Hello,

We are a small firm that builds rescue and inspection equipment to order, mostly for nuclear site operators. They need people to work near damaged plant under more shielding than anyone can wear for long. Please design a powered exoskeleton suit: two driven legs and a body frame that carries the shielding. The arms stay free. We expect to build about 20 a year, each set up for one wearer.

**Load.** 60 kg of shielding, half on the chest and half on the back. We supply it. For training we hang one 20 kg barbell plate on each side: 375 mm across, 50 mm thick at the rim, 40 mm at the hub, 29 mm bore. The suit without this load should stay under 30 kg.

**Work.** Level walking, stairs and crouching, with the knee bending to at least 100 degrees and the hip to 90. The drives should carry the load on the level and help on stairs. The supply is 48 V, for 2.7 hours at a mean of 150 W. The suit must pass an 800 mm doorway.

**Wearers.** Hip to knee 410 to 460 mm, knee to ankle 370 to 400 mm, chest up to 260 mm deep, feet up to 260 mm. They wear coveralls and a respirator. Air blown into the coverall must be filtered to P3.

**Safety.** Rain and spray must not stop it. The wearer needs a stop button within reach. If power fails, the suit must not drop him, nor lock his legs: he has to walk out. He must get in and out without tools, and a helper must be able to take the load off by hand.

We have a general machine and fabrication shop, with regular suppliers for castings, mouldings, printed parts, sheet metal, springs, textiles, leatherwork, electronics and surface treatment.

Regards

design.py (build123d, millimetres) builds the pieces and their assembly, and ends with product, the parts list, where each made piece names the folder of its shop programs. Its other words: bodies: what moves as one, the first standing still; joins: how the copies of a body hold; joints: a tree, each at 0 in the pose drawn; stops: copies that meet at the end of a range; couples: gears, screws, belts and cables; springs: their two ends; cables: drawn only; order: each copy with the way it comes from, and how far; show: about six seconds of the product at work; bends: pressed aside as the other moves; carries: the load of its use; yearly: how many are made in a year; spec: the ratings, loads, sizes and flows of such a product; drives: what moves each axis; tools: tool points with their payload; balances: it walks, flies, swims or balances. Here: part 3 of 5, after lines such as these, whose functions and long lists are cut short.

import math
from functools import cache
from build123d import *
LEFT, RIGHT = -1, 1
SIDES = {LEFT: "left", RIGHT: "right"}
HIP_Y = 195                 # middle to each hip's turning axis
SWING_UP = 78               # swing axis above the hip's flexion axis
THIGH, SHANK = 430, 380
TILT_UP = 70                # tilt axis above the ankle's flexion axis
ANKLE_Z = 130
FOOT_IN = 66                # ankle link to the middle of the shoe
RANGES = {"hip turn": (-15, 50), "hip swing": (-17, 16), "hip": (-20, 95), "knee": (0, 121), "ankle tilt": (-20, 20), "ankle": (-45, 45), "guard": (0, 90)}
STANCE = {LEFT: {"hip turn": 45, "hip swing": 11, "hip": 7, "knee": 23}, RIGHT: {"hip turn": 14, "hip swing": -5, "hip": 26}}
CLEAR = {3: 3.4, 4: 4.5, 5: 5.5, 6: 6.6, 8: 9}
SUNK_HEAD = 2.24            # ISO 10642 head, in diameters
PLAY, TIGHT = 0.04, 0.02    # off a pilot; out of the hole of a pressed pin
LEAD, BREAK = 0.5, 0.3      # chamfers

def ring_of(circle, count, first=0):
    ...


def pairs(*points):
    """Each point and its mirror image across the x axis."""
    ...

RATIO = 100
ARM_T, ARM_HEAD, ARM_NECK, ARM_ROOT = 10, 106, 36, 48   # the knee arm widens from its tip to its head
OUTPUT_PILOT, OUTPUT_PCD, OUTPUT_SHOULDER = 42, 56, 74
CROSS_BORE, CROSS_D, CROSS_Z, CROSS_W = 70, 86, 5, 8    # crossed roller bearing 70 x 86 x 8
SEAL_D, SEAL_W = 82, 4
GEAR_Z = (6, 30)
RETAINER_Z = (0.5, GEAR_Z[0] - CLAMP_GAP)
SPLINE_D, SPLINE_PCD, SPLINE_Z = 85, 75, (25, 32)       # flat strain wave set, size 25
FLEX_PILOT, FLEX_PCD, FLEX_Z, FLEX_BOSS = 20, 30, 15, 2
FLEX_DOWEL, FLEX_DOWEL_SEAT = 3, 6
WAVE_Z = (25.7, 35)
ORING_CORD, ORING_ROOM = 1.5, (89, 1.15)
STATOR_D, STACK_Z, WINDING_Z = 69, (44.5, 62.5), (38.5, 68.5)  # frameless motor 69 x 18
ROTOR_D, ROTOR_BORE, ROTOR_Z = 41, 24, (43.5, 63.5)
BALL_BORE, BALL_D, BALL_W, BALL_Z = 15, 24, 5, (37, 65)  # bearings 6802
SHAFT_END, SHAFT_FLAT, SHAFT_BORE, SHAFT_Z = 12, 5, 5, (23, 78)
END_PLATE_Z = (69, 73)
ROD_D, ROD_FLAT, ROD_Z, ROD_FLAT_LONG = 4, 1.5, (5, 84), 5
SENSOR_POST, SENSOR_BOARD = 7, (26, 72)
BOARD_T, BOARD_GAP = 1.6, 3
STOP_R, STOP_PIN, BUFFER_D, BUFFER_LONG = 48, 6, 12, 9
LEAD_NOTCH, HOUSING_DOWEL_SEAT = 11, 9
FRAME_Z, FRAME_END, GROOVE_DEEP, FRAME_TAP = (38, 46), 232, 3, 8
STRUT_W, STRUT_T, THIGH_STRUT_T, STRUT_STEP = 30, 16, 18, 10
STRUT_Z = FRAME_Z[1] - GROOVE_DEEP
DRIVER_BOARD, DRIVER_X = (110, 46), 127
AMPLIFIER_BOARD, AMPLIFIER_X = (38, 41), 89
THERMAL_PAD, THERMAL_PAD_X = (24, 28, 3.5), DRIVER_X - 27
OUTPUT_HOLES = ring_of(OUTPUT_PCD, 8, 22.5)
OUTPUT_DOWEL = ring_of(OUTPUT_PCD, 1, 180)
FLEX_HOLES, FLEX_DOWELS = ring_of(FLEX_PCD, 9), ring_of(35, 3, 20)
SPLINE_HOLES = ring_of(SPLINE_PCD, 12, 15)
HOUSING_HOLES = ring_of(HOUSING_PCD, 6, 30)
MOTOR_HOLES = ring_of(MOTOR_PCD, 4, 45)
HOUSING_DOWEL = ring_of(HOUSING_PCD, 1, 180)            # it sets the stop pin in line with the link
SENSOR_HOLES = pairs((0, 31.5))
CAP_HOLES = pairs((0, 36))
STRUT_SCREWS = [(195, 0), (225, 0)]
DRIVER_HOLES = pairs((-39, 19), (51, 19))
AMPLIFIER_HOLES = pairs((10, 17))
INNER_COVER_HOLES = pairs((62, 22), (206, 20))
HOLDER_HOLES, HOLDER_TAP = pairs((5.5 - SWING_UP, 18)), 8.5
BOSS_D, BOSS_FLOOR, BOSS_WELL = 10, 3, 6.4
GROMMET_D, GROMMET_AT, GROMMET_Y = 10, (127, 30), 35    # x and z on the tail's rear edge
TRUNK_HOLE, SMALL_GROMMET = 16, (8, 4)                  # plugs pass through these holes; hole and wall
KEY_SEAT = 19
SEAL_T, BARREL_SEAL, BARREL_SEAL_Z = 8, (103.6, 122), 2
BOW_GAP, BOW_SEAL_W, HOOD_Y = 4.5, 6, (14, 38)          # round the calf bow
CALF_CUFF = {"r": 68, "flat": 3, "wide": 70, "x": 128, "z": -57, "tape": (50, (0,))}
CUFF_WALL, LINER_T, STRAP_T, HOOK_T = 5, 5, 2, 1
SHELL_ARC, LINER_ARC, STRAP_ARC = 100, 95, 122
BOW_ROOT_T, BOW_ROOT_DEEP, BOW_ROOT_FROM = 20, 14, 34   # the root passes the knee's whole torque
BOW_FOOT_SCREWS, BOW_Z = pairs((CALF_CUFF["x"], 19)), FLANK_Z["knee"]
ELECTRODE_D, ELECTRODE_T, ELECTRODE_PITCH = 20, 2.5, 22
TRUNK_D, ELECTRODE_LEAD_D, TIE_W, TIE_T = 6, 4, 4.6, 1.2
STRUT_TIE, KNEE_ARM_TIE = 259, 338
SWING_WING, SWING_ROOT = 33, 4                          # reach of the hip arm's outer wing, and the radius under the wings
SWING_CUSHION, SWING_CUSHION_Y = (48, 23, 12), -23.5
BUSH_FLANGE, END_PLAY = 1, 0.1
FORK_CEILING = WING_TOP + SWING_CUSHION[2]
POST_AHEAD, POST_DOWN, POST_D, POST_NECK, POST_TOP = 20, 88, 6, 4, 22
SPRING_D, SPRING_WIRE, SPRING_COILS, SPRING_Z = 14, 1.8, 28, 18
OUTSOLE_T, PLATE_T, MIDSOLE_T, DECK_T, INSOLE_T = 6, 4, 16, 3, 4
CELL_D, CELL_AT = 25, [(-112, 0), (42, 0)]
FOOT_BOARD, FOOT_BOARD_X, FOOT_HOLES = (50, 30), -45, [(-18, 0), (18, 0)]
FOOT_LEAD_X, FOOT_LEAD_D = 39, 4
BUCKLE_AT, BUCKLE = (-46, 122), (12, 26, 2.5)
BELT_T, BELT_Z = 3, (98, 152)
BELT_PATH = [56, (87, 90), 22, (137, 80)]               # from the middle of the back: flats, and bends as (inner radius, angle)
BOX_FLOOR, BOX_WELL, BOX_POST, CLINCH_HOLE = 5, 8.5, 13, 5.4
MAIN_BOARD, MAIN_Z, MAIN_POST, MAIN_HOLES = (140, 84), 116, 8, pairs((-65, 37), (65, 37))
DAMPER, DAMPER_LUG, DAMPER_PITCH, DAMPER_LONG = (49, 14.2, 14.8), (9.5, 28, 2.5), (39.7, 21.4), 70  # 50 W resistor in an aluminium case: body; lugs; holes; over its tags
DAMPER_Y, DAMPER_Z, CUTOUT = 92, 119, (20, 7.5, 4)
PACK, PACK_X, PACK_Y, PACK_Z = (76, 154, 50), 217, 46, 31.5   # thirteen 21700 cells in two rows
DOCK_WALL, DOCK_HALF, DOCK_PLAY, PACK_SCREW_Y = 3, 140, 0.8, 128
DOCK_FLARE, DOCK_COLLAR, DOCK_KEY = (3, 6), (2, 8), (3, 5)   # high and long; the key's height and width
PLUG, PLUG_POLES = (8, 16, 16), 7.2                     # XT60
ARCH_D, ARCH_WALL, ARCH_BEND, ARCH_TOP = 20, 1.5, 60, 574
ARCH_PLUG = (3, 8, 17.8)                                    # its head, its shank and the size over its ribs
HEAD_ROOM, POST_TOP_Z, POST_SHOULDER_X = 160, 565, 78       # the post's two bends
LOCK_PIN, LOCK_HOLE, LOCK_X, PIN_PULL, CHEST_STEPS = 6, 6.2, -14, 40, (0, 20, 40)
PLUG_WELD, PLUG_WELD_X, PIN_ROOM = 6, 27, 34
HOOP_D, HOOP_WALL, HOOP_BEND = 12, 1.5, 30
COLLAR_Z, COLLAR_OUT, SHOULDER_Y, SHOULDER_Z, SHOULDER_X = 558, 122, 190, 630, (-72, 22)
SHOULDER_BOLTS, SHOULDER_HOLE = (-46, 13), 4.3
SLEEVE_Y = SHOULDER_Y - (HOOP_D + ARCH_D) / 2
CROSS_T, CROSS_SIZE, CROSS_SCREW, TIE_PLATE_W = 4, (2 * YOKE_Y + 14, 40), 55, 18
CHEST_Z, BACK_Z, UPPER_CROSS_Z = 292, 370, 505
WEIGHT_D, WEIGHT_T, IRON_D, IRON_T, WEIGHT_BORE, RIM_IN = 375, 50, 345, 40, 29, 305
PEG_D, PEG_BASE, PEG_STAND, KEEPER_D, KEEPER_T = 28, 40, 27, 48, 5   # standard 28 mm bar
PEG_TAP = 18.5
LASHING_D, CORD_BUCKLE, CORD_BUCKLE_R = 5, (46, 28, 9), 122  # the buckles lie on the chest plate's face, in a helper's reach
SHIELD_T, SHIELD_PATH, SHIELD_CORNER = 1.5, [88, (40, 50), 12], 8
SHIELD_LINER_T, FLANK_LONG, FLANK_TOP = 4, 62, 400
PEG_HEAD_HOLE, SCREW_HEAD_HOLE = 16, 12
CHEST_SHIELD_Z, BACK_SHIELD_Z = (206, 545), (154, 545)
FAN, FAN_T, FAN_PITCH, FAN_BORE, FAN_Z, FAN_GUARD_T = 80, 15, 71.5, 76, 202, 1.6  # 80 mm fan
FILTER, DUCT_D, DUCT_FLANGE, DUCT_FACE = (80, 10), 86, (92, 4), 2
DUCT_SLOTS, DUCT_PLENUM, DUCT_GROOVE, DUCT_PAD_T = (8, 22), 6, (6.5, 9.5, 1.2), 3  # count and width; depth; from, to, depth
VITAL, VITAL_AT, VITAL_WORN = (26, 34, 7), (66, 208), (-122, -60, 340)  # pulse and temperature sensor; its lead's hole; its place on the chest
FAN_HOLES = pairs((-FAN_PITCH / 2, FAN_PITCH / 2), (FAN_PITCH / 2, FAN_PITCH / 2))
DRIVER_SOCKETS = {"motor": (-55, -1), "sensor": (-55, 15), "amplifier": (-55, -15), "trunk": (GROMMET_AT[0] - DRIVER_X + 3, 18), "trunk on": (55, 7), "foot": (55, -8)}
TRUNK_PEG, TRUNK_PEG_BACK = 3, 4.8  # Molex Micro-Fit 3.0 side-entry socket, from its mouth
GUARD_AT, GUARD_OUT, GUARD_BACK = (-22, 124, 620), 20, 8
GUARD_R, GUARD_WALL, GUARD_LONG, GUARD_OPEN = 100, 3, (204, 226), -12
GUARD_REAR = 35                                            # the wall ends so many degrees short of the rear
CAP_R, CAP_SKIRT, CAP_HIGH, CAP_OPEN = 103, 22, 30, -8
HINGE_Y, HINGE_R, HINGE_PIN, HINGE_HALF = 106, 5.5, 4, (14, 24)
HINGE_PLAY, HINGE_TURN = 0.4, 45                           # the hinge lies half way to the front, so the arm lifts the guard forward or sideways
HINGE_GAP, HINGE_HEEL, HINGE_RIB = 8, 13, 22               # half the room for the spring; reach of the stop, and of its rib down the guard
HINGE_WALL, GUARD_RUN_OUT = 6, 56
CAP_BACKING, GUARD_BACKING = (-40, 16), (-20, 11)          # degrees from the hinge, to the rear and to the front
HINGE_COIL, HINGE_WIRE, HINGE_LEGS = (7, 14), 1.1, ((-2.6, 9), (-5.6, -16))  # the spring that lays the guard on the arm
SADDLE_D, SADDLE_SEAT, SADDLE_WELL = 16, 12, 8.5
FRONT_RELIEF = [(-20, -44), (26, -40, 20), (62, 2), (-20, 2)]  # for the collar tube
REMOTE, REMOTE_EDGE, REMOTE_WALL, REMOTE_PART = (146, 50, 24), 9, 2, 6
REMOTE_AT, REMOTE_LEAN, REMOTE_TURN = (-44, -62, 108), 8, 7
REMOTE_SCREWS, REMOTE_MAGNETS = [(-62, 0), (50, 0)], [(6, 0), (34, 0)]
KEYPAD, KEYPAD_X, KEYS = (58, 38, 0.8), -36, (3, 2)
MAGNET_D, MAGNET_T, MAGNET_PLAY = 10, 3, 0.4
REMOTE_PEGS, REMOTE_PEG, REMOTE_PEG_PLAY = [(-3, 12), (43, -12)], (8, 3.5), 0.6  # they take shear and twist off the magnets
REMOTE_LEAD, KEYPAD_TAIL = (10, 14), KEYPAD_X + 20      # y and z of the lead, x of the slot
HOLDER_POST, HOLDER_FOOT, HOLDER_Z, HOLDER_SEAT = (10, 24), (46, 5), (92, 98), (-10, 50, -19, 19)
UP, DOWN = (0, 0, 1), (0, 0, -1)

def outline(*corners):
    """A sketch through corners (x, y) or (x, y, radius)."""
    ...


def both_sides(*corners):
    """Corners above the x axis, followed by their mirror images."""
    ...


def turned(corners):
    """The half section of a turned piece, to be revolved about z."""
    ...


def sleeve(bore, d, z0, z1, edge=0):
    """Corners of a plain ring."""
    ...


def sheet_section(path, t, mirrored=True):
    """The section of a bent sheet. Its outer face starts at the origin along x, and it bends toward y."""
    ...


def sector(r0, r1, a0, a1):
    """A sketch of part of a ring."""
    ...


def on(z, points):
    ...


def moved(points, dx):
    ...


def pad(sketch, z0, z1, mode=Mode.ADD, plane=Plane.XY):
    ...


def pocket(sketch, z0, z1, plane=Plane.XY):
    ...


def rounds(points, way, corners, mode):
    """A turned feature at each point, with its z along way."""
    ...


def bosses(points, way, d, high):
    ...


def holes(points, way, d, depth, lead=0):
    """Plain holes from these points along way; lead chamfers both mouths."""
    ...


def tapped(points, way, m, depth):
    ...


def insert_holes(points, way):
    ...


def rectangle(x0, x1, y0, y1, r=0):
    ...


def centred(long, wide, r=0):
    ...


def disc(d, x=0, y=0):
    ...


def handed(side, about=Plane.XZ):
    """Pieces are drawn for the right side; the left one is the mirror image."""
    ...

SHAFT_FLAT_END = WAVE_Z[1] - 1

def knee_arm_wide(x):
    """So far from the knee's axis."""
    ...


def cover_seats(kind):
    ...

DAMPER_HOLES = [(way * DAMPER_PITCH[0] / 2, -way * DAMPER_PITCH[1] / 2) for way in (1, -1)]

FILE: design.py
def make_cross_plate():
    with BuildPart() as p:
        pad(centred(*CROSS_SIZE, 4), 0, CROSS_T)
        holes([(0, 0, 0)], UP, CLEAR[8], CROSS_T)
        holes([(-CROSS_SCREW, 0, 0), (CROSS_SCREW, 0, 0)], UP, 4, CROSS_T)
    return p.part


def make_tie_plate():
    with BuildPart() as p:
        pad(centred(CROSS_SIZE[0], TIE_PLATE_W, 4), 0, CROSS_T)
        holes([(-CROSS_SCREW, 0, 0), (CROSS_SCREW, 0, 0)], UP, 4, CROSS_T)
    return p.part


PEG_TOP = PEG_STAND + IRON_T - LEAD
WEIGHT_PEG = [(0, 0), (PEG_BASE, 0, LEAD), (PEG_BASE, PEG_STAND, LEAD), (PEG_D, PEG_STAND), (PEG_D, PEG_TOP, 1), (0, PEG_TOP)]
PEG_KEEPER = [(CLEAR[8], 0), (KEEPER_D, 0, BREAK), (KEEPER_D, KEEPER_T, 2), (CLEAR[8], KEEPER_T)]


def make_weight_peg():
    with BuildPart() as p:
        revolve(turned(WEIGHT_PEG), Axis.Z)
        tapped([(0, 0, 0)], UP, 8, PEG_TAP)
        tapped([(0, 0, PEG_TOP)], DOWN, 8, PEG_TAP)
    return p.part


def make_peg_keeper():
    with BuildPart() as p:
        revolve(turned(PEG_KEEPER), Axis.Z)
    return p.part


# ================================================================ shields
LINER_PATH = [SHIELD_PATH[0], (SHIELD_PATH[1][0] - SHIELD_LINER_T, SHIELD_PATH[1][1]), SHIELD_PATH[2]]
FLANK_PATH = [*LINER_PATH[:2], SHIELD_PATH[2] + FLANK_LONG]
FAN_PLANE = Plane((0, 0, FAN_Z), x_dir=(1, 0, 0), z_dir=(0, 1, 0))


def shield_holes(peg_z, screw, t):
    holes([(x, 0, z) for x in (-CROSS_SCREW, CROSS_SCREW) for z in (peg_z, UPPER_CROSS_Z)], (0, 1, 0), screw, t)
    holes([(0, 0, peg_z)], (0, 1, 0), PEG_HEAD_HOLE, t)


def shield_corners(p):
    return [e for e in p.edges() if abs(e.length - SHIELD_T) < 0.01]


def make_chest_shield():
    with BuildPart() as p:
        pad(sheet_section(SHIELD_PATH, SHIELD_T), *CHEST_SHIELD_Z)
        fillet(shield_corners(p), SHIELD_CORNER)
        shield_holes(CHEST_Z, CLEAR[4], SHIELD_T)
    return p.part


def make_back_shield():
    with BuildPart() as p:
        pad(sheet_section(SHIELD_PATH, SHIELD_T), *BACK_SHIELD_Z)
        fillet(shield_corners(p), SHIELD_CORNER)
        shield_holes(BACK_Z, CLEAR[4], SHIELD_T)
        holes([(0, 0, FAN_Z)], (0, 1, 0), DUCT_D + 1, SHIELD_T)
        holes([(-VITAL_AT[0], 0, VITAL_AT[1])], (0, 1, 0), GROMMET_D, SHIELD_T)
        holes([(x, 0, FAN_Z + z) for x, z in FAN_HOLES], (0, 1, 0), CLINCH_HOLE, SHIELD_T)
    return p.part


def make_chest_liner():
    with BuildPart() as p:
        pad(sheet_section(LINER_PATH, SHIELD_LINER_T), FLANK_TOP, CHEST_SHIELD_Z[1])
        pad(sheet_section(FLANK_PATH, SHIELD_LINER_T), CHEST_SHIELD_Z[0], FLANK_TOP)
        shield_holes(CHEST_Z, SCREW_HEAD_HOLE, SHIELD_LINER_T)
    return p.part


def make_back_liner():
    with BuildPart() as p:
        pad(sheet_section(LINER_PATH, SHIELD_LINER_T), *BACK_SHIELD_Z)
        shield_holes(BACK_Z, SCREW_HEAD_HOLE, SHIELD_LINER_T)
        pocket(rectangle(-DUCT_D / 2 - 6, DUCT_D / 2 + 6, -DUCT_D / 2 - 6, FAN, 12), 0, SHIELD_LINER_T, FAN_PLANE)
        holes([(-VITAL_AT[0], 0, VITAL_AT[1])], (0, 1, 0), GROMMET_D + 4, SHIELD_LINER_T)
    return p.part


DUCT_LONG = FILTER[1] + DUCT_PLENUM + DUCT_FACE


def make_fan_duct():
    """The fan blows through the filter into the coverall, whose elastic port sits in the groove, and keeps it above the air outside.
    The air leaves by slots all round, so the wearer's back can't cover them. Its z runs toward him."""
    (count, wide), (start, end, deep), seat = DUCT_SLOTS, DUCT_GROOVE, FILTER[1]
    with BuildPart() as p:
        pad(centred(DUCT_FLANGE[0], DUCT_FLANGE[0], 10), 0, DUCT_FLANGE[1])
        revolve(turned([(0, 0), (DUCT_D, 0), (DUCT_D, start), (DUCT_D - 2 * deep, start), (DUCT_D - 2 * deep, end), (DUCT_D, end), (DUCT_D, DUCT_LONG, 1), (0, DUCT_LONG)]), Axis.Z)
        rounds([(0, 0, 0)], UP, [(0, 0), (FILTER[0] + 0.4, 0), (FILTER[0] + 0.4, seat), (FAN_BORE, seat), (FAN_BORE, seat + DUCT_PLENUM), (0, seat + DUCT_PLENUM)], Mode.SUBTRACT)
        for k in range(count):
            pocket(Rot(0, 0, 360 * k / count) * rectangle(0, DUCT_D, -wide / 2, wide / 2), seat + 1.5, seat + DUCT_PLENUM)
        holes(on(0, FAN_HOLES), UP, CLEAR[4], DUCT_FLANGE[1])
    return p.part


def make_duct_pad():
    with BuildPart() as p:
        pad(disc(DUCT_D - 2), 0, DUCT_PAD_T)
    return p.part


# ================================================================ shoulder caps and guards
def guard_frame(side):
    """Origin in the middle of the cap's rim, z up the arm, y outward on the right side."""
    return Pos(GUARD_AT[0], side * GUARD_AT[1], GUARD_AT[2]) * Rot(0, -GUARD_BACK, 0) * Rot(side * GUARD_OUT, 0, 0)


HINGE_PLANE = Plane((0, 0, 0), x_dir=Vector(0, 1, 0).rotate(Axis.Z, HINGE_TURN), z_dir=Vector(1, 0, 0).rotate(Axis.Z, HINGE_TURN))


def both_lugs(sketch, near, far, mode=Mode.ADD):
    """A feature on each side of the hinge's middle."""
    for way in (1, -1):
        pad(sketch, *sorted((way * near, way * far)), mode, HINGE_PLANE)


def hinge_backing(section, arc):
    revolve(Rot(0, 0, 90 + HINGE_TURN + arc[0]) * section, Axis.Z, arc[1] - arc[0])


def make_shoulder_cap(side):
    """Drawn in the guard's frame. Two saddles stand on the collar tube; it is cut back for the head, and for the lock pin."""
    wall, yoke = GUARD_WALL, guard_frame(RIGHT).inverse()
    dome = lambda less, low: Plane.XZ * outline((0, low), (CAP_R - less, low), (CAP_R - less, CAP_SKIRT - less, 12 - less), (CAP_R / 2, CAP_HIGH - less, 200), (0, CAP_HIGH - less))
    saddles = [(yoke * Pos(x, SHOULDER_Y, SHOULDER_Z)).position for x in SHOULDER_BOLTS]
    up, along = ((yoke * Pos(way)).position - yoke.position for way in (UP, (1, 0, 0)))
    eye, inside = HINGE_HALF[0] + BREAK, GUARD_R - 1.5
    with BuildPart() as p:
        revolve(dome(0, 0), Axis.Z)
        revolve(dome(wall, -1), Axis.Z, mode=Mode.SUBTRACT)
        hinge_backing(dome(1, 0) - dome(HINGE_WALL, -1), CAP_BACKING)
        pocket(rectangle(-120, 120, -120, CAP_OPEN), -1, 40)
        with BuildPart():
            bosses([at + up * 2 for at in saddles], up, SADDLE_D, 60)
            revolve(dome(1, -40), Axis.Z, mode=Mode.INTERSECT)
        holes([saddles[0] - along * 20], along, HOOP_D, 90)
        holes([(yoke * Pos(SHOULDER_X[0], SLEEVE_Y, SHOULDER_Z)).position], along, ARCH_D + 3, 110)
        for x, y, d in ((0, 0, 2 * HEAD_ROOM), (LOCK_X, SLEEVE_Y, PIN_ROOM)):
            holes([(yoke * Pos(x, y, COLLAR_Z)).position], up, d, 160)
        holes(saddles, up, CLEAR[4], 20)
        holes([at + up * SADDLE_SEAT for at in saddles], up, SADDLE_WELL, 60)
        both_lugs(disc(2 * HINGE_R, HINGE_Y) + outline((inside, 0.5), (HINGE_Y, 0.5), (HINGE_Y, HINGE_HEEL), (inside, HINGE_HEEL + 3)), eye, HINGE_HALF[1])
        both_lugs(outline((GUARD_R, 0.5), (HINGE_Y, 0.5), (HINGE_Y, HINGE_HEEL), (GUARD_R, HINGE_HEEL + 2)), HINGE_GAP, eye)  # the guard's stops
        pocket(disc(2 * (HINGE_R + BREAK), HINGE_Y), -eye, eye, HINGE_PLANE)
        pocket(disc(HINGE_PIN + BREAK, HINGE_Y), -HINGE_HALF[1] - 4, HINGE_HALF[1] + 4, HINGE_PLANE)
        handed(side)
    return p.part


def make_arm_guard(side):
    """A spring lays it against the cap's rim; the heels of its knuckles meet the cap when it stands level."""
    crown, corner = GUARD_LONG
    with BuildPart() as p:
        revolve(turned(sleeve(2 * (GUARD_R - GUARD_WALL), 2 * GUARD_R, -corner - 10, 0)), Axis.Z)
        revolve(Plane.XZ * outline((GUARD_R - GUARD_WALL, -4), (GUARD_R + 2, -4, 1.5), (GUARD_R + 2, 0), (GUARD_R - GUARD_WALL, 0)), Axis.Z)
        hinge_backing(Plane.XZ * outline((GUARD_R - HINGE_WALL, 0), (GUARD_R - HINGE_WALL, -HINGE_RIB), (GUARD_R - 2, -GUARD_RUN_OUT), (GUARD_R - 2, 0)), GUARD_BACKING)
        pad(outline((GUARD_OPEN, 1), (GUARD_OPEN, -corner - 2, 10), (55, -crown - 2, 150), (110, -crown + 1), (110, 1)), -120, 120, Mode.INTERSECT, Plane.YZ)
        pocket(outline(*FRONT_RELIEF), -120, 0, Plane.YZ)
        pocket(sector(GUARD_R / 2, 2 * GUARD_R, -GUARD_REAR, GUARD_REAR), -2 * corner, 1)
        with Locations(guard_frame(RIGHT).inverse()):  # it clears the post
            add(Solid.extrude(Plane.YZ * Pos(SLEEVE_Y - 20, SHOULDER_Z + 20) * centred(ARCH_D + 48, ARCH_D + 48, 14), (2 * GUARD_R, 0, 0)), mode=Mode.SUBTRACT)
        both_lugs(disc(2 * HINGE_R + 1, HINGE_Y), HINGE_HALF[0], HINGE_HALF[1] + 6, Mode.SUBTRACT)
        heel = outline((GUARD_R - 2, -3), (HINGE_Y, 0), (HINGE_Y + HINGE_HEEL, 0), (HINGE_Y + HINGE_HEEL, -4, 2), (GUARD_R - 2, -HINGE_RIB))
        both_lugs(disc(2 * HINGE_R, HINGE_Y) + heel, HINGE_GAP, HINGE_HALF[0])
        pocket(disc(HINGE_PIN + HINGE_PLAY, HINGE_Y), -HINGE_HALF[0], HINGE_HALF[0], HINGE_PLANE)
        handed(side)
    return p.part


# ================================================================ hand controller
# x down its length, z out of its face.
WING_TIP = SWING_WING - ARM_T / 2
REMOTE_PLACE = Pos(REMOTE_AT) * Rot(0, 0, -REMOTE_TURN) * Rot(0, -REMOTE_LEAN, 0) * Rot(90, 0, 0)


def make_controller_shell():
    long, wide, high = REMOTE
    with BuildPart() as p:
        pad(centred(long, wide, REMOTE_EDGE), REMOTE_PART, high)
        fillet(p.faces().sort_by(Axis.Z)[-1].edges(), 4)
        with BuildPart(mode=Mode.SUBTRACT) as room:
            pad(centred(long - 2 * REMOTE_WALL, wide - 2 * REMOTE_WALL, REMOTE_EDGE - REMOTE_WALL), REMOTE_PART, high - REMOTE_WALL)
            fillet(room.faces().sort_by(Axis.Z)[-1].edges(), 4 - REMOTE_WALL)
        bosses(on(REMOTE_PART, REMOTE_SCREWS), UP, 11, high - REMOTE_PART - 1)
        insert_holes(on(REMOTE_PART, REMOTE_SCREWS), UP)
        pocket(Pos(KEYPAD_TAIL, 0) * centred(5, 14, 1), high - REMOTE_WALL, high)  # the keypad's tail
        bosses([(long / 2 - 1, *REMOTE_LEAD)], (-1, 0, 0), SMALL_GROMMET[0] + 3, SMALL_GROMMET[1] - 1)
        holes([(long / 2, *REMOTE_LEAD)], (-1, 0, 0), *SMALL_GROMMET)
    return p.part


def make_controller_back():
    long, wide, _ = REMOTE
    with BuildPart() as p:
        pad(centred(long, wide, REMOTE_EDGE), 0, REMOTE_PART)
        fillet(p.faces().sort_by(Axis.Z)[0].edges(), 2)
        pad(centred(long - 4.6, wide - 4.6, REMOTE_EDGE - 2.3) - centred(long - 8, wide - 8, REMOTE_EDGE - 4), REMOTE_PART, REMOTE_PART + 2)
        holes(on(0, REMOTE_SCREWS), UP, 8.5, 3)
        holes(on(0, REMOTE_SCREWS), UP, CLEAR[4], REMOTE_PART)
        holes(on(0, REMOTE_MAGNETS), UP, MAGNET_D + MAGNET_PLAY, MAGNET_T)
        holes(on(0, REMOTE_PEGS), UP, REMOTE_PEG[0] + REMOTE_PEG_PLAY, REMOTE_PEG[1] + LEAD)
    return p.part


def make_controller_holder():
    """It stands on the left hip arm's wing and reaches over the power unit."""
    face, x, (thick, wide) = Plane(REMOTE_PLACE), HOLDER_HOLES[0][0] + LEAD, HOLDER_POST
    seat = [tuple(face.from_local_coords((along, 0, -3)))[:2] for along in (-6, 34)]
    with BuildPart() as p:
        pad(Pos(x, 0) * centred(thick, HOLDER_FOOT[0], 2), WING_TIP, WING_TIP + HOLDER_FOOT[1])
        pad(Pos(x, 0) * centred(thick, wide, 2), WING_TIP, HOLDER_Z[1])
        pad(outline((x - thick / 2, 0), *seat, (x + thick / 2, 0)), *HOLDER_Z)
        pad(rectangle(*HOLDER_SEAT, 6), -6, 0, plane=face)
        holes(on(WING_TIP, HOLDER_HOLES), UP, CLEAR[4], HOLDER_FOOT[1])
        holes(on(HOLDER_Z[0], HOLDER_HOLES), UP, 8, HOLDER_Z[1] - HOLDER_Z[0])  # for the key
        holes([face.from_local_coords((*at, 0)) for at in REMOTE_MAGNETS], -face.z_dir, MAGNET_D + MAGNET_PLAY, MAGNET_T)
        rounds([face.from_local_coords((*at, 0)) for at in REMOTE_PEGS], face.z_dir, [(0, -1), (REMOTE_PEG[0], -1), (*REMOTE_PEG, 1), (0, REMOTE_PEG[1])], Mode.ADD)
    return p.part


# ================================================================ circuit boards, bare
def make_board(size, screws):
    with BuildPart() as p:
        pad(centred(*size, 2), 0, BOARD_T)
        holes(on(0, screws), UP, 3.2, BOARD_T)
    return p.part


def make_driver_board():
    (x, y), (end, across) = DRIVER_SOCKETS["trunk"], DRIVER_SOCKETS["trunk on"]
    with BuildPart() as p:
        add(make_board(DRIVER_BOARD, DRIVER_HOLES))
        holes(on(0, pairs((x, y - TRUNK_PEG_BACK)) + [(end - TRUNK_PEG_BACK, across)]), UP, TRUNK_PEG, BOARD_T)
    return p.part


def make_amplifier_board():
    return make_board(AMPLIFIER_BOARD, AMPLIFIER_HOLES)


def make_foot_board():
    return make_board(FOOT_BOARD, FOOT_HOLES)


def make_main_board():
    return make_board(MAIN_BOARD, MAIN_HOLES)


def make_sensor_board():
    with BuildPart() as p:
        add(make_board(SENSOR_BOARD, SENSOR_HOLES))
        holes([(0, 0, 0)], UP, ROD_D + 1, BOARD_T)
    return p.part


# ================================================================ bought parts
CAP_HEAD = {3: (5.5, 3, 2.5), 4: (7, 4, 3), 5: (8.5, 5, 4), 6: (10, 6, 5), 8: (13, 8, 6)}  # across, high, key
BUTTON_HEAD = {3: (5.7, 1.65, 2), 4: (7.6, 2.2, 2.5), 5: (9.5, 2.75, 3), 8: (14, 4.4, 5)}
THUMB_HEAD = {4: (16, 3.5), 8: (30, 6)}  # DIN 653
SUNK_KEY = {3: 2, 4: 2.5, 5: 3}
E_CLIP = {3.2: (7.3, 0.6), 6: (12, 0.7), 8: (16, 1), 9: (18.5, 1.1)}  # outside, thickness

def make_ring(bore, d, z0, z1, edge=0):
    with BuildPart() as p:
        revolve(turned(sleeve(bore, d, z0, z1, edge)), Axis.Z)
    return p.part


def hexagon(across):
    return outline(*ring_of(across / math.cos(math.pi / 6), 6))


def shank(m, long):
    return [(0, -long), (m, -long, 0.12 * m)]


def make_cap_screw(m, long):
    d, high, key = CAP_HEAD[m]
    with BuildPart() as p:
        revolve(turned([*shank(m, long), (m, 0), (d, 0), (d, high, 0.1 * m), (0, high)]), Axis.Z)
        pocket(hexagon(key), 0.45 * high, high)
    return p.part


def make_button_screw(m, long):
    d, high, key = BUTTON_HEAD[m]
    with BuildPart() as p:
        revolve(turned([*shank(m, long), (m, 0), (d, 0), (d, 0.15 * high), (0.9 * d, 0.4 * high), (0.42 * d, high), (0, high)]), Axis.Z)
        pocket(hexagon(key), 0.35 * high, high)
    return p.part


def make_sunk_screw(m, long):
    with BuildPart() as p:
        revolve(turned([*shank(m, long), (m, -(SUNK_HEAD - 1) * m / 2), (SUNK_HEAD * m, 0), (0, 0)]), Axis.Z)
        pocket(hexagon(SUNK_KEY[m]), -0.4 * m, 0)
    return p.part


def make_thumb_screw(m, long):
    d, high = THUMB_HEAD[m]
    with BuildPart() as p:
        revolve(turned([*shank(m, long), (m, 0), (d, 0, 0.4), (d, high, 0.6), (0, high)]), Axis.Z)
    return p.part


def make_clinch_nut():
    with BuildPart() as p:
        revolve(turned([(4, -0.9), (CLINCH_HOLE, -0.9), (CLINCH_HOLE, 0), (7.9, 0), (7.9, 2), (4, 2)]), Axis.Z)
    return p.part


def make_lock_nut():
    with BuildPart() as p:
        pad(hexagon(7), 0, 3.2)
        bosses([(0, 0, 3.2)], UP, 6.4, 1.8)
        holes([(0, 0, 0)], UP, 4, 5)
    return p.part


def make_dowel(d, long):
    return make_ring(0, d, 0, long, d / 10)


def make_clevis_pin(d, grip, groove):
    wide = E_CLIP[groove][1] + 0.05
    with BuildPart() as p:
        revolve(turned([(0, 0.25 * d), (1.45 * d, 0.25 * d, BREAK), (1.45 * d, 0), (d - PLAY, 0), (d - PLAY, -grip), (groove, -grip), (groove, -grip - wide), (d - PLAY, -grip - wide),
                        (d - PLAY, -grip - wide - 0.25 * d, BREAK), (0, -grip - wide - 0.25 * d)]), Axis.Z)
    return p.part


def make_e_clip(groove):
    """Its mouth opens toward +x."""
    d, t = E_CLIP[groove]
    with BuildPart() as p:
        pad(disc(d) - disc(groove) - outline((0, 0.42 * groove), (d, 0.42 * groove), (d, -0.42 * groove), (0, -0.42 * groove)), 0, t)
    return p.part


def make_flanged_bush(bore, long):
    """The flange stands on z = 0, and counts in the length."""
    flange = {8: 15, 10: 18, 12: 20}[bore]
    with BuildPart() as p:
        revolve(turned([(bore, BUSH_FLANGE, BREAK), (flange, BUSH_FLANGE), (flange, 0), (bore + 2, 0), (bore + 2, BUSH_FLANGE - long, BREAK), (bore, BUSH_FLANGE - long)]), Axis.Z)
    return p.part


def make_spring_post(long):
    with BuildPart() as p:
        revolve(turned(sleeve(0, POST_D, POST_TOP - long, POST_TOP, LEAD)), Axis.Z)
        revolve(turned(sleeve(POST_NECK, POST_D, SPRING_Z - 1, SPRING_Z + 1)), Axis.Z, mode=Mode.SUBTRACT)
    return p.part


def make_ankle_spring():
    """Its hooks lie in the grooves of the two posts; it is drawn as a plain tube"""
    return make_ring(SPRING_D - 2 * SPRING_WIRE, SPRING_D, 0, SPRING_FITTED)


def guard_spring_tip(k):
    return (*HINGE_LEGS[k], (HINGE_COIL[1] - HINGE_WIRE) / 2 * (-1) ** k)


def make_guard_spring():
    """Its coils are drawn as a plain tube"""
    d, long = HINGE_COIL
    with BuildPart() as p:
        revolve(turned(sleeve(d - 2 * HINGE_WIRE, d, -long / 2, long / 2)), Axis.Z)
        for tip in map(Vector, map(guard_spring_tip, (0, 1))):
            root = Vector(HINGE_WIRE - d / 2, 0, tip.Z * 0.98)
            bosses([root], tip - root, HINGE_WIRE, (tip - root).length)
    return p.part


def make_lock_pin(grip):
    """Its two balls, which a push on the button draws in, are left out"""
    with BuildPart() as p:
        revolve(turned([(0, -grip - 7), (LOCK_PIN - PLAY, -grip - 7, 1), (LOCK_PIN - PLAY, 0), (11, 0), (11, 12), (20, 14), (20, 18, 1), (6, 18), (6, 22, LEAD), (0, 22)]), Axis.Z)
    return p.part


def make_swing_cushion():
    long, wide, high = SWING_CUSHION
    with BuildPart() as p:
        pad(Pos(0, SWING_CUSHION_Y) * centred(long, wide), FORK_CEILING - high, FORK_CEILING)
    return p.part


def make_tube_plug():
    """Its shank is drawn plain, at the size of its ribs"""
    (head, long, ribs), bore = ARCH_PLUG, ARCH_D - 2 * ARCH_WALL
    with BuildPart() as p:
        revolve(turned([(0, head), (ARCH_D, head, 1), (ARCH_D, 0), (ribs, 0), (ribs, -long, 1), (bore - 4, -long), (bore - 4, 0), (0, 0)]), Axis.Z)
    return p.part


def make_strap_loop():
    wide, high, t = BUCKLE
    with BuildPart() as p:
        pad(centred(wide, high, 3) - centred(wide - 2 * t, high - 2 * t, 1), 0, t)
    return p.part


def make_cord_buckle():
    """Its two halves are drawn as one"""
    long, wide, high = CORD_BUCKLE
    with BuildPart() as p:
        pad(centred(long, wide, 4), -high / 2, high / 2)
        for way in (1, -1):  # the prongs are squeezed here
            pocket(Pos(0, way * wide / 2) * centred(14, 6, 2), -high / 2, high / 2)
    return p.part


def make_o_ring():
    with BuildPart() as p:
        Torus((SPLINE_D + ORING_CORD) / 2, ORING_CORD / 2)
    return p.part


def make_lip_seal():
    with BuildPart() as p:
        revolve(turned([(SEAL_D, 0, BREAK), (SEAL_D, SEAL_W, BREAK), (SEAL_D - 3, SEAL_W), (SEAL_D - 3, 1.4), (OUTPUT_SHOULDER + 2, 1.4), (OUTPUT_SHOULDER + 1.4, 3.2), (OUTPUT_SHOULDER, 3),
                        (OUTPUT_SHOULDER + 0.6, 0)]), Axis.Z)
    return p.part


def make_flexspline():
    """It is ordered with the three dowel holes."""
    z, top = FLEX_Z, SPLINE_Z[1]
    with BuildPart() as p:
        revolve(turned([(FLEX_PILOT, z, BREAK), (40, z), (40, z + 1.4), (63.4, z + 1.4), (63.4, top), (62.2, top), (62.2, z + FLEX_BOSS), (FLEX_PILOT, z + FLEX_BOSS)]), Axis.Z)
        holes(on(z, FLEX_HOLES), UP, CLEAR[5], FLEX_BOSS)
        holes(on(z, FLEX_DOWELS), UP, FLEX_DOWEL + 0.1, FLEX_BOSS)
    return p.part


def make_circular_spline():
    with BuildPart() as p:
        revolve(turned(sleeve(64, SPLINE_D, *SPLINE_Z, BREAK)), Axis.Z)
        holes(on(SPLINE_Z[0], SPLINE_HOLES), UP, CLEAR[3], SPLINE_Z[1] - SPLINE_Z[0])
    return p.part


def d_bore(d, flat):
    return disc(d) - rectangle(flat, d, -d, d)


def make_wave_generator():
    """It is ordered with a D bore. Its elliptical cam and thin bearing are drawn as one round disc"""
    z0, z1 = WAVE_Z
    with BuildPart() as p:
        revolve(turned([(0, z0), (61.8, z0, LEAD), (61.8, SPLINE_Z[1], BREAK), (19, SPLINE_Z[1]), (19, z1), (0, z1)]), Axis.Z)
        pocket(d_bore(SHAFT_END, SHAFT_FLAT + 0.03), z0, z1)
        holes([(0, 0, SHAFT_FLAT_END - BREAK)], UP, SHAFT_END, 2)
        rounds([(0, 0, z1)], DOWN, [(0, 0), (SHAFT_END + 1, 0), (SHAFT_END, LEAD), (0, LEAD)], Mode.SUBTRACT)
    return p.part


def make_motor_stator():
    with BuildPart() as p:
        revolve(turned([(44, WINDING_Z[0], 1), (66, WINDING_Z[0], 1), (66, STACK_Z[0]), (STATOR_D, STACK_Z[0], BREAK), (STATOR_D, STACK_Z[1]), (66, STACK_Z[1]), (66, WINDING_Z[1], 1), (44, WINDING_Z[1], 1),
                        (44, STACK_Z[1]), (ROTOR_D + 1, STACK_Z[1]), (ROTOR_D + 1, STACK_Z[0]), (44, STACK_Z[0])]), Axis.Z)
    return p.part


def make_hex_spacer(long, tap):
    with BuildPart() as p:
        pad(hexagon(5), 0, long)
        bosses([(0, 0, 0)], DOWN, 3, 4)
        holes([(0, 0, long)], DOWN, 3, tap)
    return p.part


def make_potentiometer():
    with BuildPart() as p:
        pad(centred(11, 12, 1) - disc(6.2), 0, 2.1)
    return p.part


def make_potentiometer_wiper():
    with BuildPart() as p:
        pad(disc(6) - d_bore(ROD_D + 0.05, ROD_FLAT + 0.03), 0.1, 2.1)
    return p.part


def make_thermal_pad():
    with BuildPart() as p:
        pad(centred(*THERMAL_PAD[:2]), -THERMAL_PAD[2], 0)
    return p.part


def make_grommet(hole, wall, cable):
    """Its collar stands on z = 0, and its barb catches behind the wall."""
    with BuildPart() as p:
        revolve(turned([(cable, 2), (hole + 3, 2, 0.8), (hole + 3, 0), (hole, 0), (hole, -wall), (hole + 1.4, -wall), (hole - 1, -wall - 2), (cable, -wall - 2)]), Axis.Z)
    return p.part


TIE_ARM = knee_arm_wide(THIGH - KNEE_ARM_TIE - TIE_W / 2)
TRUNK_TIED, FOOT_LEAD_TIED = (TIE_ARM / 2 + TRUNK_D / 2 + 0.2, STRUT_Z - 2), (STRUT_W / 2 + FOOT_LEAD_D / 2 + 0.2, STRUT_Z - 3)  # to the rear, and z


def make_cable_tie(z0, z1, wide, reach, drop=0):
    """Round a strut and the cable behind it."""
    with BuildPart() as p:
        loop = lambda out: outline((-wide / 2 - out, z0 - out, out + 0.01), (reach + out, z0 - drop - out, out + 0.01), (reach + out, z1 + out, out + 0.01), (-wide / 2 - out, z1 + out, out + 0.01))
        pad(loop(TIE_T) - loop(0), -TIE_W / 2, TIE_W / 2)
    return p.part


def make_hook_tape(cuff):
    """They lie on the shell, under the strap's ends."""
    with BuildPart() as p:
        pad(sector(cuff["r"], cuff["r"] + HOOK_T, 0, SHELL_ARC + STRAP_ARC - 184), -cuff["tape"][0] / 2, cuff["tape"][0] / 2)
    return p.part


def make_electrode():
    return make_ring(0, ELECTRODE_D, 0, ELECTRODE_T, LEAD)


def make_electrode_pair():
    with BuildPart() as p:
        with BuildSketch():
            SlotCenterToCenter(ELECTRODE_PITCH, ELECTRODE_D)
        extrude(amount=ELECTRODE_T - 1)
        bosses([(way * ELECTRODE_PITCH / 2, 0, 0) for way in (1, -1)], UP, ELECTRODE_D / 2, ELECTRODE_T)
    return p.part


def make_load_cell():
    with BuildPart() as p:
        revolve(turned([(0, 0), (CELL_D, 0), (CELL_D, MIDSOLE_T - 3, LEAD), (16, MIDSOLE_T - 3), (16, MIDSOLE_T, LEAD), (0, MIDSOLE_T)]), Axis.Z)
    return p.part


def make_belt_fastener():
    r, arc = BELT_PATH[3]
    flat = BELT_PATH[0] + BELT_PATH[1][0] - r
    with BuildPart() as p:
        pad(Pos(r + BELT_T, flat) * sector(r - 2, r, 90 + arc - 16, 180), BELT_Z[0] + 2, BELT_Z[1] - 2)
        pad(rectangle(BELT_T, BELT_T + 2, 0, flat), BELT_Z[0] + 2, BELT_Z[1] - 2)
        mirror(about=Plane.XZ)
    return p.part


def make_vital_sensor():
    with BuildPart() as p:
        pad(centred(*VITAL[:2], 6), 0, VITAL[2])
        fillet(p.faces().sort_by(Axis.Z)[-1].edges(), 2.5)
    return p.part


def make_battery_pack():
    """Its contacts face -y, and its groove takes the dock's key."""
    with BuildPart() as p:
        pad(centred(PACK[0], PACK[2], 5), -PACK[1], 0, plane=Plane.XZ)
        fillet(p.faces().sort_by(Axis.Y)[-1].edges(), 4)
        pocket(centred(PLUG[2] + 1, PLUG[0] + 1), -9, 0, Plane.XZ)
        pocket(Pos(-PACK[0] / 2, 0) * centred(2 * DOCK_KEY[0], DOCK_KEY[1] + 2 * DOCK_PLAY), PACK_Y - DOCK_HALF, 0, Plane.XZ)
    return p.part


def make_battery_plug():
    with BuildPart() as p:
        pad(centred(PLUG[2], PLUG[0]), -PLUG[1] / 2, PLUG[1] / 2, plane=Plane.XZ)
    return p.part


def make_stop_button():
    with BuildPart() as p:
        revolve(turned([(0, -26), (15.8, -26), (15.8, 0), (22, 0), (22, 6), (13, 6), (13, 11), (30, 11), (30, 19, 4), (0, 19)]), Axis.Z)
    return p.part


def make_stop_button_nut():
    return make_ring(15.8, 22, 0, 3)


def make_rocker_switch():
    with BuildPart() as p:
        pad(centred(21, 15), 0, 2)
        pad(centred(19, 12.7), -11, 0)
        pad(centred(7.8, 4.8), -17.1, -11)
        pad(outline((-7.8, 2), (8.3, 2), (8.3, 5.1), (-8.3, 2.1)), -5, 5, plane=Plane.XZ)
    return p.part


def make_damping_resistor():
    """Its fins are left out"""
    (long, wide, high), (lug, across, t) = DAMPER, DAMPER_LUG
    with BuildPart() as p:
        pad(centred(long, wide), 0, high)
        for x, y in DAMPER_HOLES:
            pad(Pos(x, math.copysign(across / 4, y)) * centred(lug - 0.2, across / 2), 0, t)
        holes(on(0, DAMPER_HOLES), UP, 3.2, t)
        bosses([(-DAMPER_LONG / 2, 0, high / 2)], (1, 0, 0), 2.5, DAMPER_LONG)
    return p.part


def make_thermal_cutout():
    with BuildPart() as p:
        pad(centred(*CUTOUT[:2], 1), 0, CUTOUT[2])
    return p.part


def make_fan():
    with BuildPart() as p:
        pad(centred(FAN, FAN, 4) - disc(FAN_BORE), 0, FAN_T)
        holes(on(0, FAN_HOLES), UP, CLEAR[4], FAN_T)
        bosses([(0, 0, 2)], UP, 30, FAN_T - 2)
        for k in range(4):
            pad(Rot(0, 0, 45 + 90 * k) * rectangle(10, FAN_BORE / 2 + 1, -2, 2), FAN_T - 2, FAN_T)
        for k in range(7):
            add(Rot(0, 0, k * 360 / 7) * Pos(25, 0, 7) * Rot(32, 0, 0) * Solid.make_box(22, 15, 1, Plane((-11, -7.5, -0.5))))
    return p.part


def make_fan_guard():
    with BuildPart() as p:
        pad(centred(FAN, FAN, 4) - disc(FAN_BORE), 0, FAN_GUARD_T)
        for d in range(16, FAN_BORE, 12):
            pad(disc(d + 2) - disc(d - 2), 0, FAN_GUARD_T)
        for angle in (45, 135):
            pad(Rot(0, 0, angle) * centred(FAN, 2), 0, FAN_GUARD_T)
        holes(on(0, FAN_HOLES), UP, CLEAR[4], FAN_GUARD_T)
    return p.part


def make_keypad():
    long, wide, t = KEYPAD
    with BuildPart() as p:
        pad(centred(long, wide, 3), 0, t)
        with BuildSketch(Plane.XY.offset(t)):
            with GridLocations(18, 18, *KEYS):
                RectangleRounded(13, 13, 2.5)
        extrude(amount=1)
    return p.part


def make_weight_plate():
    half = IRON_T / 2
    side = [(WEIGHT_BORE, half, 1), (76, half, 2), (90, 11), (RIM_IN - 34, 11), (RIM_IN - 20, half, 2), (IRON_D, half, 2)]
    with BuildPart() as p:
        revolve(turned([*side, *((c[0], -c[1], *c[2:]) for c in reversed(side))]), Axis.Z)
    return p.part


def make_weight_rim():
    side = [(IRON_D / 2, IRON_T / 2), (RIM_IN / 2, IRON_T / 2), (RIM_IN / 2, WEIGHT_T / 2, 3), (WEIGHT_D / 2, WEIGHT_T / 2, 11)]
    with BuildPart() as p:
        revolve(Plane.XZ * outline(*both_sides(*side)), Axis.Z)
    return p.part


# ================================================================ stance
def limb(frame, side):
    """A link's frame as its pieces are drawn: x down the link, z outward."""
    return frame * Plane((0, 0, 0), x_dir=DOWN, z_dir=(0, side, 0)).location


def leg_frames(side, angles, hip_z):
    """Each link's frame from the hip down, and all six angles, with the sole level."""
    swing, lean = math.radians(side * angles["hip swing"]), math.radians(angles["hip"] - angles["knee"])
    tilt = math.degrees(math.atan2(-math.sin(swing), math.cos(lean) * math.cos(swing)))
    ankle = math.degrees(math.asin(-math.sin(lean) * math.cos(swing)))
    f = {"fork": Pos(0, side * HIP_Y, hip_z + SWING_UP) * Rot(0, 0, -side * angles["hip turn"])}
    f["hip arm"] = f["fork"] * Rot(side * angles["hip swing"], 0, 0) * Pos(0, side * ARM_T / 2, -SWING_UP)
    f["thigh"] = f["hip arm"] * Rot(0, angles["hip"], 0)
    f["knee arm"] = f["thigh"] * Pos(0, side * STRUT_Z, -THIGH)
    f["shank"] = f["knee arm"] * Rot(0, -angles["knee"], 0)
    f["ankle"] = f["shank"] * Pos(0, side * (STRUT_Z + STRUT_T / 2), TILT_UP - SHANK) * Rot(tilt, 0, 0)
    f["heel"] = f["ankle"] * Pos(0, 0, -TILT_UP) * Rot(0, ankle, 0)
    f["shoe"] = f["heel"] * Pos(0, -side * FOOT_IN, -ANKLE_Z)
    return f, {**angles, "ankle tilt": side * tilt, "ankle": ankle, "guard": 0}


def knee_to_floor(side, hip_z):
    """The knee angle that sets this foot down."""
    low, high = STANCE[side]["hip"], 90
    for _ in range(30):
        knee = (low + high) / 2
        low, high = (low, knee) if leg_frames(side, {**STANCE[side], "knee": knee}, hip_z)[0]["shoe"].position.Z > 0 else (knee, high)
    return knee


HIP_Z = -leg_frames(LEFT, STANCE[LEFT], 0)[0]["shoe"].position.Z
STANCE[RIGHT]["knee"] = knee_to_floor(RIGHT, HIP_Z)
FRAMES, ANGLES = ({side: leg_frames(side, STANCE[side], HIP_Z)[k] for side in SIDES} for k in (0, 1))
PELVIS = Pos(0, 0, HIP_Z)


def spring_posts(side):
    """Where the ankle spring hooks on: the link's post and the heel's."""
    return [(limb(FRAMES[side][link], side) * Pos(x, side * POST_AHEAD, SPRING_Z)).position for link, x in (("ankle", TILT_UP), ("heel", POST_DOWN))]


SPRING_FITTED = round(math.dist(*map(tuple, spring_posts(LEFT))) + POST_NECK, 1)  # inside its hooks

# ================================================================ assembly, step by step
PLACES, BODIES, JOINS, JOINTS, STOPS, COUPLES, DRIVES, SPRINGS, BENDS = {}, {"pelvis": []}, [], [], [], [], [], [], []
OVER = Rot(180, 0, 0)


def point(frame, at=(0, 0, 0)):
    return [round(v, 4) for v in (frame * Pos(at)).position]


def direction(frame, way):
    return [round(v, 6) for v in ((frame * Pos(way)).position - frame.position).normalized()]


def facing(at, way, x=None):
    return Plane(at, x_dir=x, z_dir=way).location


def copies(piece, body, frame, places=(Location(),)):
    names = []
    for at in places:
        PLACES.setdefault(piece, []).append(frame * at)
        names.append(f"{piece}-{len(PLACES[piece])}")
    BODIES.setdefault(body, []).extend(names)
    return names


class Bench:
    """The steps of one sub-assembly, on one body and in one frame unless a step says otherwise."""

    def __init__(self, name, body, frame):
        self.name, self.body, self.frame, self.steps = name, body, frame, []

    def step(self, names, way, frame=None, travel=160, **words):
        self.steps.append({"put": names, **({"from": direction(frame or self.frame, way), "travel": travel} if way else {}), **words})

    def put(self, piece, way=None, at=Location(), body=None, frame=None, join=None, **words):
        """One copy, or one at each place of a list; join is (kind, copy)."""
        names = copies(piece, body or self.body, frame or self.frame, at if isinstance(at, list) else [at])
        self.step(names, way, frame, **words)
        JOINS.extend([name, join[1], join[0]] for name in names if join)
        return names if isinstance(at, list) else names[0]

    def screw(self, piece, points, way, **words):
        return self.put(piece, way, [facing(at, way) for at in points], **{"travel": 70, **words})

    def inserts(self, points, way, host):
        self.screw("Insert M4", points, way, join=("press", host))  # their knurls are melted in with a hot iron

    def bearing(self, name, way, at, inner, outer):
        """Both rings; inner and outer are (body, the copy that the ring is pressed to)."""
        rings = [copies(f"{name} {ring} ring", body, self.frame, [at])[0] for ring, (body, _) in (("inner", inner), ("outer", outer))]
        self.step(rings, way)
        JOINS.extend([ring, seat, "press"] for ring, (_, seat) in zip(rings, (inner, outer)) if seat)
        return rings

    def fit(self, other, way, frame=None, travel=200):
        self.steps.append({"group": other.name, "steps": other.steps})
        self.step(["@" + other.name], way, frame, travel)


def join(kind, first, *others):
    JOINS.extend([first, other, kind] for other in others)


def hinge(side, kind, on_body, moves, frame, axis, at=(0, 0, 0), stops=None, **words):
    name, limits = f"{SIDES[side]} {kind}", [round(v - ANGLES[side][kind], 3) for v in RANGES[kind]]
    JOINTS.append({"name": name, "type": "hinge", "on": on_body, "moves": moves, "at": point(frame, at), "axis": direction(frame, axis), "range": limits, **words})
    STOPS.extend({"joint": name, "at": end, "between": stops} for end in limits)
    return name


def foot_raised(side):
    """The free joints follow the wearer's leg; they have their whole range once the foot is off the floor."""
    return {f"{SIDES[side]} hip": 40, f"{SIDES[side]} knee": 65}


def power_unit(side, kind, upper, lower, inner, outer):
    """Gear, motor, sensors and driver of one driven joint. The output belongs to the upper link, the housing to the lower."""
    name = f"{SIDES[side]} {kind}"
    spinning = f"{name} rotor"
    output = dict(body=upper, frame=inner)

    motor = Bench(f"{name} motor", lower, outer)
    housing = motor.put("Motor housing")
    stator = motor.put("Motor stator", UP, join=("glue", housing))
    rotor = Bench(spinning, spinning, outer)
    shaft = rotor.put("Rotor shaft")
    magnets = rotor.put("Motor rotor", UP, join=("glue", shaft))
    rotor.bearing("Rotor bearing", DOWN, Pos(0, 0, BALL_Z[0]), (spinning, shaft), (lower, None))
    rotor.bearing("Rotor bearing", UP, Pos(0, 0, BALL_Z[1]), (spinning, shaft), (lower, None))
    motor.fit(rotor, UP)
    motor.put("Preload washer", UP, Pos(0, 0, BALL_Z[1] + BALL_W))
    motor.put("Motor end plate", UP)
    motor.screw("Cap screw M3x8, thread lock", on(END_PLATE_Z[1], MOTOR_HOLES), UP)
    wave = motor.put("Wave generator", DOWN, body=spinning, join=("glue", shaft))  # retaining compound takes the play out of the flat
    motor.put("E-clip 9", (-1, 0, 0), Pos(0, 0, WAVE_Z[0] - E_CLIP[9][1]), body=spinning, travel=25)
    motor.put("Encoder ring", UP, body=spinning, join=("glue", shaft))

    unit = Bench(f"{name} unit", lower, outer)
    gear = unit.put("Gear housing")
    pin = unit.put("Stop pin", DOWN, Pos(STOP_R, 0, -BUFFER_LONG), join=("press", gear))
    hub = Bench(f"{name} hub", upper, inner)
    centre = hub.put("Output hub")
    hub.put("Sensor rod", UP, join=("glue", centre))  # a jig on the dowel's hole sets its depth and its flat while the compound cures
    hub.put("Dowel 4x20", DOWN, Pos(*OUTPUT_DOWEL[0], -7), join=("press", centre))
    hub.put("Dowel 3x8", UP, [Pos(*at, FLEX_Z - FLEX_DOWEL_SEAT) for at in FLEX_DOWELS], join=("press", centre))
    hub.bearing("Output bearing", DOWN, Pos(0, 0, CROSS_Z), (upper, centre), (lower, gear))
    unit.fit(hub, DOWN)
    retainer = unit.put("Bearing retainer", DOWN)
    unit.screw("Sunk screw M3x10, thread lock", on(RETAINER_Z[0], HOUSING_HOLES), DOWN)
    unit.put("Output seal", DOWN, Pos(0, 0, CROSS_Z - SEAL_W), join=("press", retainer))
    unit.put("Barrel seal", DOWN, Pos(0, 0, BARREL_SEAL_Z), join=("glue", gear), travel=30)
    unit.put("Output flange", DOWN, **output)
    buffer = unit.put("Stop buffer", DOWN, Pos(STOP_R, 0, -BUFFER_LONG), join=("press", pin))
    flex = unit.put("Flexspline", UP, **output)
    unit.screw("Cap screw M5x12, thread lock", on(FLEX_Z + FLEX_BOSS, FLEX_HOLES), UP, **output)  # the thread lock also keeps the grease from the hub's through holes
    unit.put("Circular spline", UP)
    unit.screw("Cap screw M3x14, thread lock", on(SPLINE_Z[1], SPLINE_HOLES), UP)
    unit.put("Dowel 4x24", UP, Pos(*HOUSING_DOWEL[0], GEAR_Z[1] - HOUSING_DOWEL_SEAT), join=("press", gear))
    unit.put("Housing O-ring", UP, Pos(0, 0, GEAR_Z[1] - ORING_ROOM[1] / 2))
    unit.fit(motor, UP)
    frame = unit.put("Hip frame" if kind == "hip" else "Link frame", UP)
    unit.screw("Cap screw M4x25, thread lock", on(FRAME_Z[1], HOUSING_HOLES), UP)

    board_z = END_PLATE_Z[1] + SENSOR_POST
    unit.screw("Hex spacer", on(END_PLATE_Z[1], SENSOR_HOLES), UP)
    sensor = unit.put("Sensor board", UP, Pos(0, 0, board_z))
    unit.screw("Button screw M3x6, thread lock", on(board_z + BOARD_T, SENSOR_HOLES), UP)
    pot = [*copies("Angle potentiometer", lower, outer, [Pos(0, 0, board_z + BOARD_T)]), *copies("Angle potentiometer wiper", upper, inner, [Pos(0, 0, board_z + BOARD_T)])]
    unit.step(pot, UP)
    join("solder", pot[0], sensor)

    boards = [("Driver board", DRIVER_X, DRIVER_HOLES, -1), *[("Amplifier board", AMPLIFIER_X, AMPLIFIER_HOLES, 1)] * (kind == "hip")]
    unit.put("Thermal pad", DOWN, Pos(THERMAL_PAD_X, 0, FRAME_Z[0]), join=("glue", frame))
    for board, x, screws, way in boards:
        seat = FRAME_Z[way > 0]
        unit.screw("Board spacer", on(seat, moved(screws, x)), (0, 0, way))
        unit.put(board, (0, 0, way), facing((x, 0, seat + way * BOARD_GAP), (0, 0, way), (1, 0, 0)))
        unit.screw("Button screw M3x10, thread lock", on(seat + way * (BOARD_GAP + BOARD_T), moved(screws, x)), (0, 0, way))

    link, thick = ("Thigh", THIGH_STRUT_T) if kind == "hip" else ("Shank", STRUT_T)
    bar = unit.put(f"{link} strut", UP, Pos(0, 0, STRUT_Z + thick / 2))
    unit.screw("Cap screw M6x14, thread lock", on(FRAME_Z[0], STRUT_SCREWS), DOWN)
    unit.put(f"{link} seal", (1, 0, 0), facing((FRAME_END + SEAL_T / 2, 0, 0), (-side, 0, 0), (0, -side, 0)), join=("glue", frame), travel=140)
    if kind == "knee":
        bow = Bench(f"{name} bow", lower, outer)
        arc = bow.put("Calf bow", None, facing((CALF_CUFF["x"], 0, 0), (side, 0, 0), (0, side, 0)))
        bow.put("Bow seal", (0, -side, 0), Pos(0, side * (HOOD_Y[1] - SEAL_T / 2), 0) * Rot(90, 0, 0), join=("glue", arc), travel=70)
        unit.fit(bow, UP)
        unit.screw("Button screw M5x25, thread lock", on(BOW_Z + BOW_ROOT_DEEP, BOW_FOOT_SCREWS), UP)

    turned_over = side == RIGHT and kind == "knee"
    arm = unit.put(f"Hip arm {SIDES[side]}" if kind == "hip" else "Knee arm", DOWN, Pos(0, 0, -ARM_T / 2) * (OVER if turned_over else Location()), travel=14, **output)
    unit.screw("Button screw M5x25, thread lock", on(-ARM_T, OUTPUT_HOLES), DOWN, **output)
    hatch = unit.put(f"Driver hatch {SIDES[side]}", DOWN, travel=60)
    for plug, at in zip(("Vent plug", "Blind grommet"), on(KEY_SEAT, STRUT_SCREWS)):
        unit.screw(plug, [at], DOWN, join=("snap", hatch), travel=12)
    unit.screw("Button screw M3x10, thread lock", on(FRAME_Z[0] - BOSS_FLOOR, INNER_COVER_HOLES), DOWN)
    unit.screw("Tail grommet", [(GROMMET_AT[0], -side * GROMMET_Y, GROMMET_AT[1])], (0, -side, 0), join=("snap", hatch), travel=12)
    for flank in SIDES.values():  # bent onto the hatch's edge by hand
        unit.put(f"Seam strip {flank}", None, join=("glue", hatch), in_place="wound")
    unit.put("Hip cover" if kind == "hip" else f"Knee cover {SIDES[side]}", UP, travel=200)
    unit.screw("Button screw M3x10, thread lock", [(x, y, z + BOSS_FLOOR) for x, y, z in cover_seats(kind)], UP)
    unit.put("Arm cap", DOWN, travel=20, **output)
    unit.screw("Button screw M3x10, thread lock", on(-ARM_T - BOSS_FLOOR, CAP_HOLES), DOWN, **output)

    axis = (0, 0, side if kind == "hip" else -side)
    hinge(side, kind, upper, lower, outer, axis, stops=[buffer, arm])
    JOINTS.append({"name": spinning, "type": "hinge", "on": lower, "moves": spinning, "at": point(outer), "axis": direction(outer, axis)})
    COUPLES.append({"follows": spinning, "drive": name, "ratio": RATIO, "between": [wave, flex], "unit": True})
    DRIVES.append({"joint": name, "by": [stator, magnets], "rated": 47, "peak": 110, "speed": 300, "brake": False})  # the wearer can always move his joints
    return unit, arm, bar

def cuff(bench, part, size, frame, shell):
    """Liner, hook tapes and strap on a shell. They are bent into place by hand; "wound" stands for that"""
    bench.put(f"{part} liner", None, Pos(0, CUFF_WALL, 0), frame=frame, join=("glue", shell), in_place="wound")
    tapes = [Rot(0, turn, 0) * Pos(size["flat"], size["r"], z) * Rot(0, 0, 92 - STRAP_ARC) for turn in (0, 180) for z in size["tape"][1]]
    hooks = bench.put(f"{part} hook tape", None, tapes, frame=frame, join=("glue", shell), in_place="wound")
    strap = bench.put(f"{part} strap", None, Pos(0, 2 * size["r"] + HOOK_T + STRAP_T, 0) * Rot(0, 0, 180), frame=frame, in_place="wound")
    join("sew", strap, *hooks)  # its loop face hooks onto the tapes and is peeled off to open the cuff
